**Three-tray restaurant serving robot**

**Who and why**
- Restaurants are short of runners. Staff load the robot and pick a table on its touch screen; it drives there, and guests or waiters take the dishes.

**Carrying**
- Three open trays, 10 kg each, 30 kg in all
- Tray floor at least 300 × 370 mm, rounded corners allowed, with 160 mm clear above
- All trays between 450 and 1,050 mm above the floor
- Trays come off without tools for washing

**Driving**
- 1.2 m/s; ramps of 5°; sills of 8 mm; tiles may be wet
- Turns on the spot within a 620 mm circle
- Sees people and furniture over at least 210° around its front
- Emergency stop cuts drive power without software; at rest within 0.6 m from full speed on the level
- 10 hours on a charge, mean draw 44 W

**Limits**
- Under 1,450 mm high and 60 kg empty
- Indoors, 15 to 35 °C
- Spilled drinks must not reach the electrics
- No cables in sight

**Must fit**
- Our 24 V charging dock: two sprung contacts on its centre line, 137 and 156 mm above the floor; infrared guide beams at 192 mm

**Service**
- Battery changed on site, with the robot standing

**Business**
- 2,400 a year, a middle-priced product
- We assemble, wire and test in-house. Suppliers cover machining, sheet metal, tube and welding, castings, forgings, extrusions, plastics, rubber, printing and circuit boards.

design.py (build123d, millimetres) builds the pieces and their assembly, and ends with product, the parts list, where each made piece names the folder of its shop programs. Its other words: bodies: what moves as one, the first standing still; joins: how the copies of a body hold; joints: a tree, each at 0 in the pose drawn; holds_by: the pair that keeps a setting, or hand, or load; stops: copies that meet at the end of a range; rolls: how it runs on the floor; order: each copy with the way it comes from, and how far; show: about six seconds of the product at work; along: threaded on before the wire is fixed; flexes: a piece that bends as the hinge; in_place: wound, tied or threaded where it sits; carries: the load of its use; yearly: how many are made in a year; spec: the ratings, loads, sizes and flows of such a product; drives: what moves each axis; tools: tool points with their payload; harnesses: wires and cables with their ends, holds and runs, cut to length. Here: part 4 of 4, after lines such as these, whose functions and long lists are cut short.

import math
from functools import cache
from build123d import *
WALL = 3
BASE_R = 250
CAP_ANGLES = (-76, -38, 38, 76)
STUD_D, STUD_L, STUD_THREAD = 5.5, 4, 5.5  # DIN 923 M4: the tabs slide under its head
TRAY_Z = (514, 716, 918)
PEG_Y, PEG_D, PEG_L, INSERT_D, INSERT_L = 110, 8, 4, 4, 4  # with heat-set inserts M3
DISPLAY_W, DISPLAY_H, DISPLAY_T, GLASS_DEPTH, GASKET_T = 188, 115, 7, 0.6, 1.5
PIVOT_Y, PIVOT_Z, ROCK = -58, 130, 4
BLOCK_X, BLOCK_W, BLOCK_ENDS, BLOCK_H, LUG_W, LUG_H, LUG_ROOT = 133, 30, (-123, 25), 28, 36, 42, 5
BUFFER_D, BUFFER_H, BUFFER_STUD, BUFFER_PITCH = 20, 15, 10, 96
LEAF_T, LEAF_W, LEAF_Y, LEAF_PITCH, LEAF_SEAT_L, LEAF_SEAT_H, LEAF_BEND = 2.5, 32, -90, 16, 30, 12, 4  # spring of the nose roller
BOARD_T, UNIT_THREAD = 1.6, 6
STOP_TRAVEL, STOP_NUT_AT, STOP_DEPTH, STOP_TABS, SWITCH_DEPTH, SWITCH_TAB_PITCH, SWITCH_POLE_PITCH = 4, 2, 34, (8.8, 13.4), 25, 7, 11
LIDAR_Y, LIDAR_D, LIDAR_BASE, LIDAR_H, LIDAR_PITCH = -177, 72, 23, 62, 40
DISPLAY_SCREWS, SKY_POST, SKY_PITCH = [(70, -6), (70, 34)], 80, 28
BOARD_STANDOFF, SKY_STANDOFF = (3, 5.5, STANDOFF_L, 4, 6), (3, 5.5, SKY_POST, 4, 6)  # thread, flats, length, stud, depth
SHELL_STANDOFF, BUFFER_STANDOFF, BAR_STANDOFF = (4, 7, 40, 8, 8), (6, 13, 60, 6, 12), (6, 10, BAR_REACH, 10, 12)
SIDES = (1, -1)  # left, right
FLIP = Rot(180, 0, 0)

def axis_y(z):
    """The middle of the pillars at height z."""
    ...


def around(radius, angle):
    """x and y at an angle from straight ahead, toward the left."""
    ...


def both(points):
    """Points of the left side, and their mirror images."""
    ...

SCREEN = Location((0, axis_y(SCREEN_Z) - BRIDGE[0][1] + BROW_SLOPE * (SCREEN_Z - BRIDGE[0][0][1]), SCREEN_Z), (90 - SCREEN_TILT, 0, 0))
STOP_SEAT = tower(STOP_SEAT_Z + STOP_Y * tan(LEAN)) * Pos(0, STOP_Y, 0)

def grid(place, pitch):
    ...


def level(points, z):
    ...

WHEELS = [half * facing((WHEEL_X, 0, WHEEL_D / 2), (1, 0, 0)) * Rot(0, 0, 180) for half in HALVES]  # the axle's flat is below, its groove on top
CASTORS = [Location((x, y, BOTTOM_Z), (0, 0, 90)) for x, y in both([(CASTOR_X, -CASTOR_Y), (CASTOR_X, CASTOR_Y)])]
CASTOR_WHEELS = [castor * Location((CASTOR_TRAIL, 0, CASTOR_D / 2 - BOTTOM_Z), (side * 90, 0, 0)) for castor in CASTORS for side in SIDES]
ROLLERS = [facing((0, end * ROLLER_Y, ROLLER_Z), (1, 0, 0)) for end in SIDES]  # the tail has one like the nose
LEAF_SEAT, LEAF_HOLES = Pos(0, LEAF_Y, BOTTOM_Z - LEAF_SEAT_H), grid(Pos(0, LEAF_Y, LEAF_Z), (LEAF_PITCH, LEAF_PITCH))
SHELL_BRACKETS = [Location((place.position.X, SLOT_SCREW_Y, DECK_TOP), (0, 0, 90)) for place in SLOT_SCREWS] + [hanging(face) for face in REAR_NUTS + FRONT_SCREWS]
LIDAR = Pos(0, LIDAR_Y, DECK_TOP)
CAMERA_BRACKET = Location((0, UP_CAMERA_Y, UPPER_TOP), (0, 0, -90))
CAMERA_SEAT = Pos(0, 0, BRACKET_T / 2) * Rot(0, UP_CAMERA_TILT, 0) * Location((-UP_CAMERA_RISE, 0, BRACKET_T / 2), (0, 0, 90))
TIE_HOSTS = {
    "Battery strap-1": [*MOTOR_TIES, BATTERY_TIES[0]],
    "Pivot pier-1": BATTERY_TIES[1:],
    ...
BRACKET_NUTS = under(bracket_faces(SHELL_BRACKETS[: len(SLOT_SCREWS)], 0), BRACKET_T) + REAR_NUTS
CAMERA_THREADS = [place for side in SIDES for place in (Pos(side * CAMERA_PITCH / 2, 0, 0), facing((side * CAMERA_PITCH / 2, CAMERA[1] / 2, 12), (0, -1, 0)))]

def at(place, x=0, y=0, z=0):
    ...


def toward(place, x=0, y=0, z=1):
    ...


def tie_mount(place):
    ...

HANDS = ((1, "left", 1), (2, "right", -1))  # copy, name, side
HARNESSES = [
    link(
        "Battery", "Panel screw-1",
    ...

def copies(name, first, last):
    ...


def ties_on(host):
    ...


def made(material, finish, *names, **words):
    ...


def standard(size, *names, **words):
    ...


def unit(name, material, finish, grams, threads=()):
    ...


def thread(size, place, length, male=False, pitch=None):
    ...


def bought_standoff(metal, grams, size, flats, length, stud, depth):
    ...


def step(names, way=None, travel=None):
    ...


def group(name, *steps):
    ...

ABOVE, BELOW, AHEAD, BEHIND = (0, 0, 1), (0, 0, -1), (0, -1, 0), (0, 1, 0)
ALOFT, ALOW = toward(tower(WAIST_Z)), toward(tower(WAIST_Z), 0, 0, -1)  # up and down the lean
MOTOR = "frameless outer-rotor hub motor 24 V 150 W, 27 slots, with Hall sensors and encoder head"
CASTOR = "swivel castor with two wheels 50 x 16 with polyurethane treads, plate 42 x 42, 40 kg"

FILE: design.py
LIDAR_UNIT = "360 degree lidar 72 x 62, 5 V 2 W, with motor and encoder"
STOP_UNIT = "emergency stop button 16 mm, 30 mm head, twist release, 2 NC, IP65 with panel seal"
SEALANT = "one-part polyurethane sealant, food grade"


def brackets():
    """Shell brackets go in with their nuts pressed in; the front skirt's two need none."""
    steps = [step(copies("Shell bracket", 7, 8), BELOW, 60)]
    for k, (place, nut) in enumerate(zip(SHELL_BRACKETS, BRACKET_NUTS), 1):
        steps += [group(f"bracket {k}", step(f"Shell bracket-{k}"), step(f"Bracket nut-{k}", toward(nut), 30)), step(f"@bracket {k}", toward(place), 60)]
    return steps


def roller(k, name):
    return [
        group(name, step(f"{name.capitalize()}-1"), step(f"Roller sleeve-{k}", (1, 0, 0), 30)),
        step(f"@{name}", BELOW, 60),
        step(f"Roller bolt-{k}", (1, 0, 0), 280),
        step(f"Roller nut-{k}", (-1, 0, 0), 280),
    ]


def skirt_module(k, name, outward, inward, *more):
    return [
        group(
            name,
            step(f"{name.capitalize()}-1"),
            step([f"Eye window-{k}", f"Beacon lens-{k}"], inward, 260),
            *more,
            step(f"Docking board-{k}", inward, 260),
            step(copies("Docking screw", 2 * k - 1, 2 * k), inward, 260),
        ),
        step(f"@{name}", outward, 280),
    ]


def rocker_module(k, hand, side):
    outboard, inboard = (side, 0, 0), (-side, 0, 0)
    return [
        group(
            f"{hand} rocker",
            step(f"Axle block-{k}"),
            *(step(name, (way, 0, 0), 20) for name, way in zip(copies("Pivot bush", 2 * k - 1, 2 * k), SIDES)),
            step(f"Rocker arm-{k}", BELOW, 20),
            step(copies("Arm screw", 4 * k - 3, 4 * k), BELOW, 30),
        ),
        group(
            f"{hand} pier",
            step(f"Pivot pier-{k}"),
            step(copies("Dowel", 2 * k - 1, 2 * k), BELOW, 20),
            step(f"@{hand} rocker", outboard, 60),
            step(f"Pivot pin-{k}", outboard, 60),
            step([f"Pivot screw-{k}", *ties_on(f"Pivot pier-{k}")], inboard, 50),
            step(f"Bar standoff-{k}", AHEAD, 30),
        ),
        step(f"@{hand} pier", ABOVE, 130),
    ]


def wheel_module(k, hand, side):
    outboard, inboard = (side, 0, 0), (-side, 0, 0)
    return [
        group(
            f"{hand} hub",
            step(f"Hub-{k}"),
            step([f"Outboard bearing inner ring-{k}", f"Outboard bearing outer ring-{k}"], inboard, 45),
            step(f"Magnet ring-{k}", inboard, 45),
            step(f"Tyre-{k}", outboard, 55),
        ),
        group(
            f"{hand} hub cover",
            step(f"Hub cover-{k}"),
            step([f"Inboard bearing inner ring-{k}", f"Inboard bearing outer ring-{k}"], outboard, 20),
            step(f"Encoder ring-{k}", outboard, 10),
        ),
        group(
            f"{hand} wheel module",
            step(f"Axle-{k}"),
            step([f"Stator-{k}", f"Winding-{k}", f"Hall board-{k}", f"Encoder board-{k}"], inboard, 85),
            {"put": [f"Lead seal-{k}"], "in_place": "poured"},
            step(f"@{hand} hub", outboard, 50),
            step(f"@{hand} hub cover", inboard, 60),
            step(copies("Hub screw", 6 * k - 5, 6 * k), inboard, 50),
        ),
        step(f"@{hand} wheel module", BELOW, 180),
        step(f"Axle clamp-{k}", BELOW, 90),
        step(copies("Axle screw", 2 * k - 1, 2 * k), BELOW, 100),
    ]


def upright_module(k, hand, side):
    inboard = (-side, 0, 0)
    return [
        group(
            f"{hand} upright",
            step(f"Upright-{k}"),
            step(f"Upright foot-{k}", inboard, 20),
            step(copies("Upright bolt", 4 * k - 3, 4 * k), (side, 0, 0), 45),
            step(copies("Upright nut", 4 * k - 3, 4 * k), inboard, 80),
            step(ties_on(f"Upright-{k}"), BEHIND, 120),
        ),
        step(f"@{hand} upright", ABOVE, 1000),
    ]


def liner_module(k, hand, side):
    outboard = (side, 0, 0)
    return [
        {"put": copies("Tray post", 6 * k - 5, 6 * k), "path": [(-side * 30, 0, 0), (0, -400, 0)]},
        step(copies("Tray post bolt", 6 * k - 5, 6 * k), outboard, 60),
        {"put": copies("Liner washer", 6 * k - 5, 6 * k), "path": [(-side * 30, 0, 0), (0, -400, 0)]},
        group(
            f"{hand} liner",
            step(f"{hand.title()} liner-1"),
            step(copies("Light diffuser", 3 * k - 2, 3 * k) + [f"Speaker-{k}"], outboard, 40),
            step(copies("Light board", 3 * k - 2, 3 * k), outboard, 40),
            step(copies("Light screw", 6 * k - 5, 6 * k) + copies("Speaker screw", 4 * k - 3, 4 * k), outboard, 40),
        ),
        {"put": [f"@{hand} liner"], "path": [(-side * 80, 0, 0), (0, -450, 0)]},
    ]


product = {
    "name": "Three-tray restaurant serving robot",
    "yearly": 2400,
    "pieces": {
        **made("ABS", "white paint", "Front skirt", "Rear skirt", "Slot wall", "Sensor band", "Waist", "Left pillar shell", "Right pillar shell"),
        **made("ABS", "white plastic", "Oval cap"),
        **made("ABS", "#1b1b1d plastic", "Basin", "Left liner", "Right liner", "Bridge housing", "Wheel well"),
        **made("ABS", "#0e0e10 plastic", "Bridge cover"),
        **made("PC-ABS", "#161618 plastic", "Tray"),
        **made("PC-ABS V0", "#1b1b1d plastic", "Service panel"),
        **made("acrylic", "#0e0e10 plastic", "Fascia", "Camera window", "Basin window", "Sky window", "Eye window"),  # the windows pass infrared; the fascia is printed, beside the screen, with the warning not to lean on the robot
        **made("PC", "#f2ffff plastic", "Light diffuser"),
        **made("mild steel S235", "zinc steel", "Bottom plate", "Lidar deck", "Upper deck", "Upright foot", "Roller cheek", "Cap plate", "Panel stay", "Rocker arm", "Battery bar"),
        **made("mild steel S235", "black paint", "Nose cheek"),
        **made("steel DC01", "zinc steel", "Shell bracket", "Battery strap", "Battery stop", "Camera bracket"),
        **made("aluminium 5052-H32", "black paint", "Tray carrier"),
        **made("aluminium 5052-H32", "aluminium", "Screen bracket", "Board shelf"),
        **made("aluminium 6063-T6", "aluminium", "Upright", "Crossbeam"),
        **made("aluminium 6061-T6", "aluminium", "Axle block", "Pivot pier", "Leaf seat", "Post", "Tray post"),
        **made("aluminium A380", "aluminium", "Hub", "Hub cover"),
        **made("steel C45", "blackened steel", "Axle"),
        **made("steel C45", "zinc steel", "Axle clamp"),
        **made("stainless steel 303", "ground steel", "Pivot pin"),
        **made("spring steel", "zinc steel", "Nose leaf"),
        **made("brass C360", "nickel", "Charging strip"),
        **made("FR4", "green plastic", "Power board", "Motor driver", "Motion controller", "Docking board", "Light board"),
        # Machine screws and studs that have no lock nut are bought with a nylon locking patch
        **standard("ISO7380 M4x6", "Bracket screw", "Castor screw", "Resistor screw", "Computer screw"),
        **standard("ISO7380 M4x8", "Cheek screw", "Hub screw", "Strip screw", "Panel screw", "Stay screw", "Skirt screw", "Band screw", "Waist screw", "Shelf screw"),
        **standard("ISO7380 M4x8", "Slot screw", finish="blackened steel"),
        **standard("ISO7380 M4x10", "Battery screw"),
        **standard("ISO7380 M4x12", "Nose bolt"),
        **standard("ISO7380 M6x12", "Cap plate screw"),
        **standard("ISO7380 M6x12", "Carrier screw", finish="blackened steel"),
        **standard("ISO7380 M6x16", "Post screw", "Foot screw", "Pier screw", "Bar screw"),
        **standard("ISO7380 M6x20", "Arm screw"),
        **standard("ISO7380 M6x25", "Axle screw"),
        **standard("ISO7380 M6x30", "Beam bolt", "Tray post bolt"),
        **standard("ISO7380 M6x35", "Upright bolt"),
        **standard("ISO7380 M6x40", "Roller bolt", finish="blackened steel"),
        **standard("ISO7380 M6x45", "Basin screw", finish="blackened steel"),
        **standard("ISO7380 M8x16", "Pivot screw"),
        **standard("ISO10642 M3x12", "Bezel screw"),
        **standard("ISO10642 M4x25", "Leaf screw"),
        **standard("ISO2338 6x16", "Dowel"),
        **standard("ISO7045 M3x6", "Board screw", "Camera screw", "Display screw"),
        **standard("ISO7045 M3x8", "Lidar screw", "Standoff screw"),
        **standard("TAPPING 2.9x6.5", "Speaker screw"),
        **standard("TAPPING 2.9x9.5", "Light screw", "Cover screw", "Docking screw"),
        **standard("TAPPING 2.9x13", "Pillar screw", finish="blackened steel"),
        **standard("TAPPING 2.9x32", "Housing screw"),
        **standard("ISO10511 M4", "Nose nut", "Leaf nut"),
        **standard("ISO7040 M6", "Roller nut", "Upright nut"),
        **standard("CLINCH M3", "Shelf nut", "Bezel nut"),
        **standard("CLINCH M4", "Bracket nut", "Battery nut"),
        **standard("CLINCH M6", "Foot nut"),
        **standard("INSERT M3x4", "Tray insert"),
        **standard("INSERT M4x8", "Skirt insert"),
        **standard("ISO4035 M8x1", "Socket nut"),
        **standard("BEARING 6002", "Outboard bearing inner ring", "Outboard bearing outer ring"),
        **standard("BEARING 6004", "Inboard bearing inner ring", "Inboard bearing outer ring"),
        # The grams of the bought units are estimates
        "Board standoff": bought_standoff("brass", 2, *BOARD_STANDOFF),
        "Camera standoff": bought_standoff("brass", 17, *SKY_STANDOFF),
        **dict.fromkeys(("Band standoff", "Skirt standoff"), bought_standoff("brass", 14, *SHELL_STANDOFF)),
        "Buffer standoff": bought_standoff("aluminium", 23, *BUFFER_STANDOFF),
        "Bar standoff": bought_standoff("zinc steel", 47, *BAR_STANDOFF),
        "Tab stud": unit("slotted pan head screw with shoulder DIN 923 M4 x 4", "steel", "zinc steel", 2.2, [thread(4, FLIP, STUD_THREAD, male=True)]),
        **dict.fromkeys(("Rear skirt screw", "Well screw"), unit("slotted pan head screw with shoulder DIN 923 M4 x 3", "steel", "zinc steel", 2, [thread(4, FLIP, STUD_THREAD, male=True)])),
        "Ball stud": unit("ball stud M3 x 4, ball 6", "stainless steel 303", "steel", 1.7, [thread(3, FLIP, INSERT_L, male=True)]),
        "Tray catch": unit("closed silicone socket grommet for ball stud 6, hole 14, panel 3, pull-out 25 N", "silicone", "black rubber", 1.7),
        "Tray pad": unit("self-adhesive silicone pad 20 x 1", "silicone", "black rubber", 0.4),
        "Stator": unit(MOTOR, "electrical steel", "steel", 600),
        "Winding": unit(MOTOR, "copper", "copper", 330),
        "Hall board": unit(MOTOR, "FR4", "green plastic", 3),
        "Encoder board": unit(MOTOR, "FR4", "green plastic", 6),
        "Encoder ring": unit("magnetic code ring 50 x 43, 64 poles", "ferrite", "black plastic", 3),
        "Magnet ring": unit("outer rotor ring 117 x 24 with 30 NdFeB magnets", "steel", "steel", 330),
        "Tyre": unit("solid tyre 165 x 44 for hub motors", "rubber", "black rubber", 400),
        "Lead seal": unit(SEALANT, "rubber", "black rubber", 2),
        **dict.fromkeys(("Basin seal", "Liner seal"), unit(SEALANT, "rubber", "black rubber", 1)),
        "Basin washer": unit("firm EPDM foam washer 11 x 7.8 x 1.5, squeezed to 1", "foam", "black rubber", 0.1),
        "Waist gasket": unit("self-adhesive closed-cell foam tape 3 x 1 with a slip film, squeezed to 0.6", "foam", "grey plastic", 1),
        "Display gasket": unit("self-adhesive soft foam tape 3 x 1.5, squeezed to 1", "foam", "black rubber", 0.5),
        "Panel seal": unit("EPDM edge seal, U profile for a panel of 3", "rubber EPDM", "black rubber", 6),

        "Beacon lens": unit("light pipe 3.4 x 3 with flange", "PC", "clear", 0.1),
        "Pivot bush": unit("flanged composite bush 16 x 18 x 12, flange 24, PTFE lined", "bronze", "steel", 6),
        "Bump stop": unit("rubber buffer 20 x 15 with a stud M6 x 10", "rubber", "black rubber", 11, [thread(6, FLIP, BUFFER_STUD, male=True)]),
        "Liner washer": unit("firm EPDM foam washer 16 x 11.8 x 3, squeezed to 2", "foam", "black rubber", 0.1),
        "Castor plate": unit(CASTOR, "zinc steel", "zinc steel", 56),
        "Castor hood": unit(CASTOR, "PA6", "black plastic", 28),
        "Castor wheel": unit(CASTOR, "PA6", "black plastic", 17),
        **dict.fromkeys(("Nose roller", "Tail roller"), unit("nylon wheel 40 x 20, plain bore 10", "PA6", "black plastic", 26)),
        "Basin sleeve": unit("spacer sleeve 8 x 6.2 x 34", "steel", "zinc steel", 5),
        "Strip sleeve": unit("spacer sleeve 6 x 4.2 x 2.5", "brass", "brass", 0.3),
        "Roller sleeve": unit("spacer sleeve 10 x 6.2 x 22", "steel", "zinc steel", 8),
        "Battery": unit("lithium-ion battery pack 24 V 30 Ah with 30 A protection board, thermistor and XT60 socket", "PVC", "#1f6fc4 plastic", 4500),
        "Battery pad": unit("self-adhesive foam tape 30 x 6 with a slip film, squeezed to 4", "foam", "black rubber", 4),
        "Brake resistor": unit("aluminium-housed resistor 1 ohm, rated 60 W, with leads", "aluminium", "aluminium", 70),
        "Lidar base": unit(LIDAR_UNIT, "ABS", "black plastic", 110, [thread(3, place, UNIT_THREAD) for place in grid(Pos(), (LIDAR_PITCH, LIDAR_PITCH))]),
        "Lidar rotor": unit(LIDAR_UNIT, "ABS", "black plastic", 80),
        "Computer": unit("fanless navigation computer 12 V 10 W", "aluminium", "dark grey paint", 600),
        "Depth camera": unit("USB depth camera 5 V 1.5 W", "aluminium", "black paint", 35, [thread(3, place, UNIT_THREAD) for place in CAMERA_THREADS]),
        "Sky camera": unit("USB infrared camera module 5 V 0.5 W", "FR4", "black plastic", 15),
        "Display": unit("touchscreen module 1024 x 600, 5 V 2.5 W", "glass", "#1c5688 plastic", 260, [thread(3, place, DISPLAY_T - 2) for place in level(both(DISPLAY_SCREWS), -DISPLAY_T)]),
        "Interface board": unit("Android board 12 V 5 W with amplifier, Wi-Fi and 4G", "FR4", "green plastic", 95),
        "Antenna": unit("self-adhesive antenna 60 x 16 with coax lead", "FR4", "black plastic", 3),
        "Microphone": unit("electret microphone 4 x 1.5 in a rubber sleeve, with lead", "silicone", "black rubber", 0.2),
        "Speaker": unit("loudspeaker with square flange 40 x 40, 4 ohm, 3 W", "zinc steel", "black paint", 44),
        "Stop body": unit(STOP_UNIT, "PA6", "yellow plastic", 5, [thread(16, FLIP, 9.5, male=True, pitch=1)]),
        "Stop head": unit(STOP_UNIT, "PA6", "red plastic", 6),
        "Stop nut": unit(STOP_UNIT, "PA6", "grey plastic", 1.5, [thread(16, Pos(0, 0, -STOP_NUT_AT), -4, pitch=1)]),
        "Stop contacts": unit(STOP_UNIT, "PA6", "grey plastic", 5),
        "Main switch": unit("splash-proof round rocker switch, hole 23, on-off, 16 A 250 V", "PA6", "black plastic", 8.5),
        "Release switch": unit("splash-proof round rocker switch, hole 23, two poles, on-off, 16 A 250 V", "PA6", "red plastic", 10),
        "Charge socket": unit("DC barrel socket 5.5 x 2.1, M8, 30 V 5 A, with a break contact", "PA6", "black plastic", 3, [thread(8, FLIP, 8, male=True, pitch=1)]),
        "Socket cap": unit("rubber cap with strap for a DC socket 5.5", "rubber", "black rubber", 0.8),
        "Grommet": unit("rubber grommet for hole 28, panel 4", "rubber", "black rubber", 3),
        "Tie mount": unit("self-adhesive cable tie mount 16 x 16", "PA6", "white plastic", 0.6),
    },
    "bodies": {
        "frame": ["Bottom plate-1"],
        **{
            f"{hand} carriage": [f"{name}-{k}" for name in ("Axle block", "Axle clamp", "Rocker arm", "Axle", "Lead seal", "Stator", "Winding", "Hall board", "Encoder board", "Outboard bearing inner ring", "Inboard bearing inner ring")]
            + copies("Axle screw", 2 * k - 1, 2 * k)
            + copies("Pivot bush", 2 * k - 1, 2 * k)
            + copies("Arm screw", 4 * k - 3, 4 * k)
            + [f"Castor plate-{2 * k - 1}", *copies("Castor screw", 8 * k - 7, 8 * k - 4)]
            for k, hand, _ in HANDS
        },
        **{
            f"{hand} wheel": [f"{name}-{k}" for name in ("Hub", "Hub cover", "Tyre", "Magnet ring", "Encoder ring", "Outboard bearing outer ring", "Inboard bearing outer ring")]
            + copies("Hub screw", 6 * k - 5, 6 * k)
            for k, hand, _ in HANDS
        },
        **{f"castor {k}": [f"Castor hood-{k}"] for k in range(1, 5)},
        **{f"castor wheel {k}": [f"Castor wheel-{k}"] for k in range(1, 9)},
        "nose fork": ["Nose leaf-1", *copies("Nose cheek", 1, 2), *copies("Nose bolt", 1, 4), *copies("Nose nut", 1, 4), "Roller sleeve-1", "Roller bolt-1", "Roller nut-1"],
        "nose roller": ["Nose roller-1"],
        "tail roller": ["Tail roller-1"],
        "lidar": ["Lidar rotor-1"],
        "stop button": ["Stop head-1"],
    },
    "joins": [
        *(
            [f"{one}-{k}", f"{other}-{k}", how]
            for k in (1, 2)
            for one, other, how in (
                ("Stator", "Axle", "press"),
                ("Lead seal", "Axle", "glue"),
                ("Outboard bearing outer ring", "Hub", "press"),
                ("Inboard bearing outer ring", "Hub cover", "press"),
                ("Magnet ring", "Hub", "glue"),
                ("Tyre", "Hub", "glue"),  # stretched on and bonded; its stretch isn't drawn
                ("Encoder ring", "Hub cover", "glue"),
            )
        ),
        *([f"{one}-{k}", f"{other}-{(k + 1) // 2}", "press"] for k in range(1, 5) for one, other in (("Pivot bush", "Axle block"), ("Dowel", "Pivot pier"))),
        *([f"Bracket nut-{k}", f"Shell bracket-{k}", "press"] for k in range(1, 7)),
        *([name, "Front skirt-1", "press"] for name in copies("Skirt insert", 1, 2)),  # knurled and melted in
        *([f"Battery nut-{k}", "Battery stop-1" if k < 3 else "Battery strap-1", "press"] for k in range(1, 7)),
        *([name, "Bridge housing-1", "press"] for name in copies("Microphone", 1, 2)),
        *([name, host, "glue"] for name in copies("Basin seal", 1, 2) for host in ("Basin-1", "Waist-1")),
        *([f"Liner seal-{k}", host, "glue"] for k, hand, _ in HANDS for host in ("Basin-1", f"{hand.title()} liner-1")),
        *([f"{name}-{k}", host, "glue"] for name in ("Eye window", "Beacon lens") for k, host in enumerate(("Front skirt-1", "Rear skirt-1"), 1)),
        *([name, f"{hand.title()} liner-1", "glue"] for k, hand, _ in HANDS for name in copies("Light diffuser", 3 * k - 2, 3 * k)),  # with sealant round the flange
        *([name, "Upper deck-1", "press"] for name in copies("Foot nut", 1, 8)),
        *([name, "Board shelf-1", "press"] for name in copies("Shelf nut", 1, 6)),
        *([name, "Screen bracket-1", "press"] for name in copies("Bezel nut", 1, 4)),
        *([f"Tray insert-{k}", f"Tray-{(k + 1) // 2}", "press"] for k in range(1, 7)),  # knurled and melted in
        *([name, host, "glue"] for host in TIE_HOSTS for name in ties_on(host)),  # self-adhesive
        *([name, "Sensor band-1", "glue"] for name in ["Camera window-1", *copies("Oval cap", 1, 4)]),
        *([name, "Bridge housing-1", "glue"] for name in copies("Antenna", 1, 2)),  # self-adhesive
        *([f"Ball stud-{k}", f"Tray catch-{k}", "snap"] for k in range(1, 7)),
        *([f"Tray pad-{k}", f"Tray carrier-{(k + 3) // 4}", "glue"] for k in range(1, 13)),  # self-adhesive
        ["Basin window-1", "Basin-1", "glue"],
        ["Sky window-1", "Bridge cover-1", "glue"],
        ["Fascia-1", "Bridge cover-1", "glue"],  # double-sided tape
        *([tape, host, "glue"] for tape, host in (("Battery pad-1", "Battery strap-1"), ("Battery pad-2", "Battery bar-1"), ("Waist gasket-1", "Waist-1"), ("Display gasket-1", "Display-1"))),  # self-adhesive
        ["Socket cap-1", "Charge socket-1", "press"],
        *([name, "Service panel-1", "snap"] for name in ("Main switch-1", "Release switch-1")),
    ],
    "joints": [
        *(
            {"name": f"{hand} suspension", "type": "hinge", "on": "frame", "moves": f"{hand} carriage", "at": [side * BLOCK_X, PIVOT_Y, PIVOT_Z], "axis": [1, 0, 0], "range": [-ROCK, ROCK], "holds_by": "load"}
            for _, hand, side in HANDS
        ),
        *({"name": f"{hand} wheel", "type": "hinge", "on": f"{hand} carriage", "moves": f"{hand} wheel", "at": at(WHEELS[k - 1]), "axis": [1, 0, 0]} for k, hand, _ in HANDS),
        *(
            {"name": f"castor {k}", "type": "hinge", "on": body, "moves": f"castor {k}", "at": at(CASTORS[k - 1]), "axis": ABOVE}
            for k, body in enumerate(("left carriage", "frame", "right carriage", "frame"), 1)
        ),
        *({"name": f"castor wheel {k}", "type": "hinge", "on": f"castor {(k + 1) // 2}", "moves": f"castor wheel {k}", "at": at(place), "axis": [1, 0, 0]} for k, place in enumerate(CASTOR_WHEELS, 1)),
        {"name": "nose leaf", "type": "hinge", "on": "frame", "moves": "nose fork", "at": at(LEAF_SEAT, 0, -LEAF_SEAT_L / 2, 0), "axis": [-1, 0, 0], "range": [0, LEAF_BEND], "flexes": "Nose leaf-1"},
        *({"name": name, "type": "hinge", "on": body, "moves": name, "at": at(place), "axis": [1, 0, 0]} for name, body, place in zip(("nose roller", "tail roller"), ("nose fork", "frame"), ROLLERS)),
        {"name": "lidar", "type": "hinge", "on": "frame", "moves": "lidar", "at": at(LIDAR, 0, 0, LIDAR_BASE), "axis": ABOVE},
        {"name": "stop button", "type": "slide", "on": "frame", "moves": "stop button", "at": at(STOP_SEAT), "axis": ALOW, "range": [0, STOP_TRAVEL]},  # it latches, and a twist frees it
    ],
    "stops": [
        {"joint": f"{hand} suspension", "at": way * ROCK, "between": [f"Axle block-{k}", buffer]}
        for k, hand, _ in HANDS
        for way, buffer in zip(SIDES, copies("Bump stop", 2 * k - 1, 2 * k))
    ],
    "drives": [
        *({"joint": f"{hand} wheel", "by": [f"Stator-{k}", f"Magnet ring-{k}"], "rated": 4, "peak": 10, "speed": 830} for k, hand, _ in HANDS),  # 1 N m an ampere; 1.2 m/s
        {"joint": "lidar", "by": ["Lidar base-1", "Lidar rotor-1"], "rated": 0.005, "peak": 0.015, "speed": 3600},
    ],
    "rolls": {"along": AHEAD, "wheels": [[f"{hand} wheel", f"Tyre-{k}"] for k, hand, _ in HANDS] + [[f"castor wheel {k}", f"Castor wheel-{k}"] for k in range(1, 9)]},
    "tools": [{"on": f"Tray-{k}", "at": [0, axis_y(z), z + WALL], "payload_kg": 10} for k, z in enumerate(TRAY_Z, 1)],
    "carries": [{"on": [name], "newtons": 100} for name in copies("Tray", 1, 3)],
    "harnesses": HARNESSES,
    "order": [
        step("Bottom plate-1"),
        step("Panel stay-1", ABOVE, 20),
        step("Stay screw-1", BELOW, 20),
        group("nose leaf", step("Nose leaf-1"), step(copies("Nose cheek", 1, 2), BELOW, 20), step(copies("Nose bolt", 1, 4), ABOVE, 20), step(copies("Nose nut", 1, 4), BELOW, 50)),
        step(copies("Leaf screw", 1, 4), ABOVE, 30),
        step("Leaf seat-1", BELOW, 30),
        step("@nose leaf", BELOW, 20),
        step(copies("Roller cheek", 1, 2), BELOW, 80),
        step(copies("Leaf nut", 1, 4) + copies("Cheek screw", 1, 4), BELOW, 80),
        *roller(1, "nose roller"),
        *roller(2, "tail roller"),
        *(entry for hand in HANDS for entry in rocker_module(*hand)),
        step(copies("Post", 1, 8) + copies("Board standoff", 1, 12) + copies("Wheel well", 1, 2), ABOVE, 120),
        step(copies("Well screw", 1, 4), ABOVE, 120),
        step(copies("Post screw", 1, 8) + copies("Pier screw", 1, 2) + copies("Tab stud", 9, 16), BELOW, 90),
        *(step([f"Castor plate-{k}", f"Castor hood-{k}", *copies("Castor wheel", 2 * k - 1, 2 * k)], BELOW, 80) for k in range(1, 5)),
        # The castor is swivelled clear of each screw, which then goes straight in
        *({"put": copies("Castor screw", k, 16)[::2], "path": [(0, 0, -8), (-side * 14, 0, 0), (0, 0, -70)]} for k, _, side in HANDS),
        *(entry for hand in HANDS for entry in wheel_module(*hand)),  # a wheel is changed this way too: two plugs, a tie and two screws
        step(["Power board-1", *copies("Motor driver", 1, 2)], ABOVE, 120),
        step(copies("Board screw", 1, 12), ABOVE, 120),
        group("rear stop", step("Battery stop-1"), step(copies("Battery nut", 1, 2), ABOVE, 30)),
        step("@rear stop", ABOVE, 120),
        group(
            "strap",
            step("Battery strap-1"),
            step(copies("Battery nut", 3, 6), ABOVE, 110),
            step("Battery pad-1", BELOW, 110),
            *(step(tie_mount(place), toward(place), 30) for place in TIE_HOSTS["Battery strap-1"]),
        ),
        step("@strap", ABOVE, 120),
        step(copies("Battery screw", 1, 6), BELOW, 90),
        group(
            "service panel",
            step("Service panel-1"),
            step([*copies("Charging strip", 1, 2), "Main switch-1", "Release switch-1", "Charge socket-1"], BEHIND, 45),
            step(copies("Strip sleeve", 1, 4), AHEAD, 40),
            step([*copies("Strip screw", 1, 4), "Socket nut-1"], AHEAD, 40),
            step("Socket cap-1", BEHIND, 20),
        ),
        step("@service panel", BEHIND, 40),
        step(copies("Panel screw", 1, 4), BEHIND, 30),
        group(
            "lidar deck",
            step("Lidar deck-1"),
            *brackets(),
            step(copies("Post", 9, 12) + copies("Board standoff", 13, 16) + ties_on("Lidar deck-1") + ["Grommet-1"], ABOVE, 20),
            step(["Lidar base-1", "Lidar rotor-1"], ABOVE, 120),
            step([*copies("Buffer standoff", 1, 4), "Brake resistor-1"], BELOW, 80),
            step(copies("Post screw", 17, 20) + copies("Lidar screw", 1, 4) + copies("Bracket screw", 5, 8) + copies("Resistor screw", 1, 2) + copies("Bump stop", 1, 4), BELOW, 100),
            step(copies("Bracket screw", 1, 4), ABOVE, 120),
        ),
        step("@lidar deck", ABOVE, 100),
        step(copies("Post screw", 9, 16) + copies("Pier screw", 3, 4) + copies("Stay screw", 2, 3), ABOVE, 140),
        step(["Computer-1", "Motion controller-1"], ABOVE, 120),
        step(copies("Computer screw", 1, 4) + copies("Board screw", 13, 16), ABOVE, 120),
        step("Slot wall-1", ABOVE, 100),
        step(copies("Slot screw", 1, 4), AHEAD, 260),
        group(
            "upward camera",
            step("Camera bracket-1"),
            step("Depth camera-2", toward(CAMERA_BRACKET * CAMERA_SEAT), 30),
            step(copies("Camera screw", 1, 2), toward(CAMERA_BRACKET * CAMERA_SEAT, 0, 0, -1), 30),
        ),
        group(
            "front camera",
            step("Depth camera-1"),
            step(copies("Board standoff", 21, 22), ABOVE, 10),
        ),
        group(
            "upper deck",
            step("Upper deck-1"),
            step(copies("Foot nut", 1, 8) + copies("Band standoff", 1, 2), BELOW, 15),
            step(copies("Grommet", 2, 4) + copies("Tab stud", 1, 8), ABOVE, 15),
            step("@front camera", BELOW, 10),
            step(ties_on("Upper deck-1"), BELOW, 10),
            step(copies("Standoff screw", 1, 2), ABOVE, 20),
            step("@upward camera", ABOVE, 20),
            step(copies("Bracket screw", 9, 10), ABOVE, 60),
        ),
        step("@upper deck", ABOVE, 40),
        step(copies("Post screw", 21, 22), ABOVE, 70),
        *(entry for hand in HANDS for entry in upright_module(*hand)),
        step(copies("Foot screw", 1, 8) + copies("Post screw", 23, 24), ABOVE, 1000),
        group("waist", step("Waist-1"), step("Waist gasket-1", BELOW, 20)),
        step("@waist", ALOFT, 1000),
        step(copies("Waist screw", 1, 4), ABOVE, 1000),
        group(
            "sensor band",
            step("Sensor band-1"),
            *({"put": [name], "path": [(*around(-15, angle), 0), (0, 0, 50)]} for name, angle in zip(["Camera window-1", *copies("Oval cap", 1, 4)], (0, *CAP_ANGLES))),
        ),
        step("@sensor band", AHEAD, 260),
        step(copies("Band screw", 1, 2), BELOW, 270),
        # The battery is changed this way too, with the robot standing: all six screws of skirts and bar lie level
        step("Battery-1", AHEAD, 330),
        group("battery bar", step("Battery bar-1"), step("Battery pad-2", BEHIND, 20)),
        step("@battery bar", AHEAD, 110),
        step(copies("Bar screw", 1, 2), AHEAD, 110),
        *skirt_module(1, "front skirt", AHEAD, BEHIND, *(step(copies(name, 1, 2), BEHIND, 90) for name in ("Skirt insert", "Skirt standoff"))),
        step(copies("Skirt screw", 1, 2), BEHIND, 130),
        *skirt_module(2, "rear skirt", BEHIND, AHEAD, step("Panel seal-1", BEHIND, 30)),
        step(copies("Rear skirt screw", 1, 2), BEHIND, 90),
        *(entry for hand in HANDS for entry in liner_module(*hand)),
        group("basin", step("Basin-1"), step("Basin window-1", ABOVE, 40)),
        {"put": ["@basin"], "path": [(0, -330, 0), (0, 0, 30), (0, -200, 0)]},
        *({"put": [f"{name}-{k}"], "path": [(-side * 60, 0, 0), (0, -400, 0)]} for name in ("Basin sleeve", "Basin washer", "Basin screw") for k, _, side in HANDS),
        {"put": copies("Liner seal", 1, 2), "in_place": "poured"},
        {"put": copies("Basin seal", 1, 2), "in_place": "poured"},
        *(group(f"carrier {k}", step(f"Tray carrier-{k}"), step(copies("Tray catch", 2 * k - 1, 2 * k) + copies("Tray pad", 4 * k - 3, 4 * k), ABOVE, 20)) for k in (1, 2, 3)),
        *(step(f"@carrier {k}", AHEAD, 450) for k in (1, 2, 3)),
        *({"put": copies("Carrier screw", 6 * k - 5, 6 * k), "path": [(-side * 30, 0, 0), (0, 0, -20), (0, -400, 0)]} for k, _, side in HANDS),
        group(
            "shelf",
            step("Board shelf-1"),
            step(copies("Shelf nut", 1, 6), ALOW, 10),
            step(copies("Board standoff", 17, 20) + copies("Camera standoff", 1, 2), ALOFT, 120),
            step(["Interface board-1"], ALOFT, 120),
            step(copies("Board screw", 17, 20), ALOFT, 120),
            step("Sky camera-1", ALOFT, 40),
            step(copies("Board screw", 21, 22), ALOFT, 40),
        ),
        group(
            "bridge",
            step("Bridge housing-1"),
            step(["Crossbeam-1", *copies("Antenna", 1, 2), *copies("Microphone", 1, 2)], ALOFT, 120),
            step(copies("Housing screw", 1, 4) + ties_on("Crossbeam-1"), ALOFT, 120),
            step("@shelf", ALOFT, 120),
            step(copies("Shelf screw", 1, 4), ALOFT, 120),
        ),
        step("@bridge", ALOFT, 200),
        *(step(copies("Beam bolt", 2 * k - 1, 2 * k), (side, 0, 0), 60) for k, _, side in HANDS),
        step(copies("Cap plate", 1, 2), ALOFT, 80),
        step(copies("Cap plate screw", 1, 4), ALOFT, 80),
        group(
            "screen",
            step("Screen bracket-1"),
            step(copies("Bezel nut", 1, 4), toward(SCREEN, 0, 0, -1), 20),
            step("Display-1", toward(SCREEN), 20),
            step(copies("Display screw", 1, 4), toward(SCREEN, 0, 0, -1), 20),
            step("Display gasket-1", toward(SCREEN), 20),
        ),
        group(
            "cover",
            step("Bridge cover-1"),
            step("@screen", toward(SCREEN, 0, -1, 0), 140),
            step(copies("Bezel screw", 1, 4), toward(SCREEN), 40),
            step("Sky window-1", ALOFT, 20),
            step(["Stop body-1", "Stop head-1"], ALOFT, 50),
            step("Stop nut-1", ALOW, 140),
            step("Stop contacts-1", ALOW, 140),
        ),
        step("@cover", ALOFT, 160),
        *({"put": copies("Cover screw", 2 * k - 1, 2 * k), "path": [[25 * v for v in ALOW], (side * 60, 0, 0)]} for k, _, side in HANDS),
        step("Fascia-1", toward(SCREEN), 200),
        *(step(f"{hand.title()} pillar shell-1", (side, 0, 0), 50) for _, hand, side in HANDS),
        *({"put": copies("Pillar screw", 6 * k - 5, 6 * k), "path": [(-side * 80, 0, 0), (0, -450, 0)]} for k, _, side in HANDS),
        *(group(f"tray {k}", step(f"Tray-{k}"), *(step(copies(name, 2 * k - 1, 2 * k), BELOW, 10) for name in ("Tray insert", "Ball stud"))) for k in (1, 2, 3)),
        *({"put": [f"@tray {k}"], "path": [(0, 0, 16), (0, -520, 0)]} for k in (1, 2, 3)),
    ],
    "show": [
        {"move": {"lidar": 720}, "seconds": 0.6, "steady": True},
        {"move": {"roll": 900, "lidar": 3480}, "seconds": 2.3},
        {"light": True, "seconds": 1},
        {"move": {**{f"castor {k}": 180 for k in range(1, 5)}, "roll": 860, "lidar": 4200}, "seconds": 0.6},
        {"move": {"roll": 0, "lidar": 6120}, "seconds": 1.6},
    ],
    "spec": {"size": [2 * BASE_R, 2 * BASE_R, 1300], "grams": 48500, "volts": 24, "watts": 44, "run_hours": 10},
}
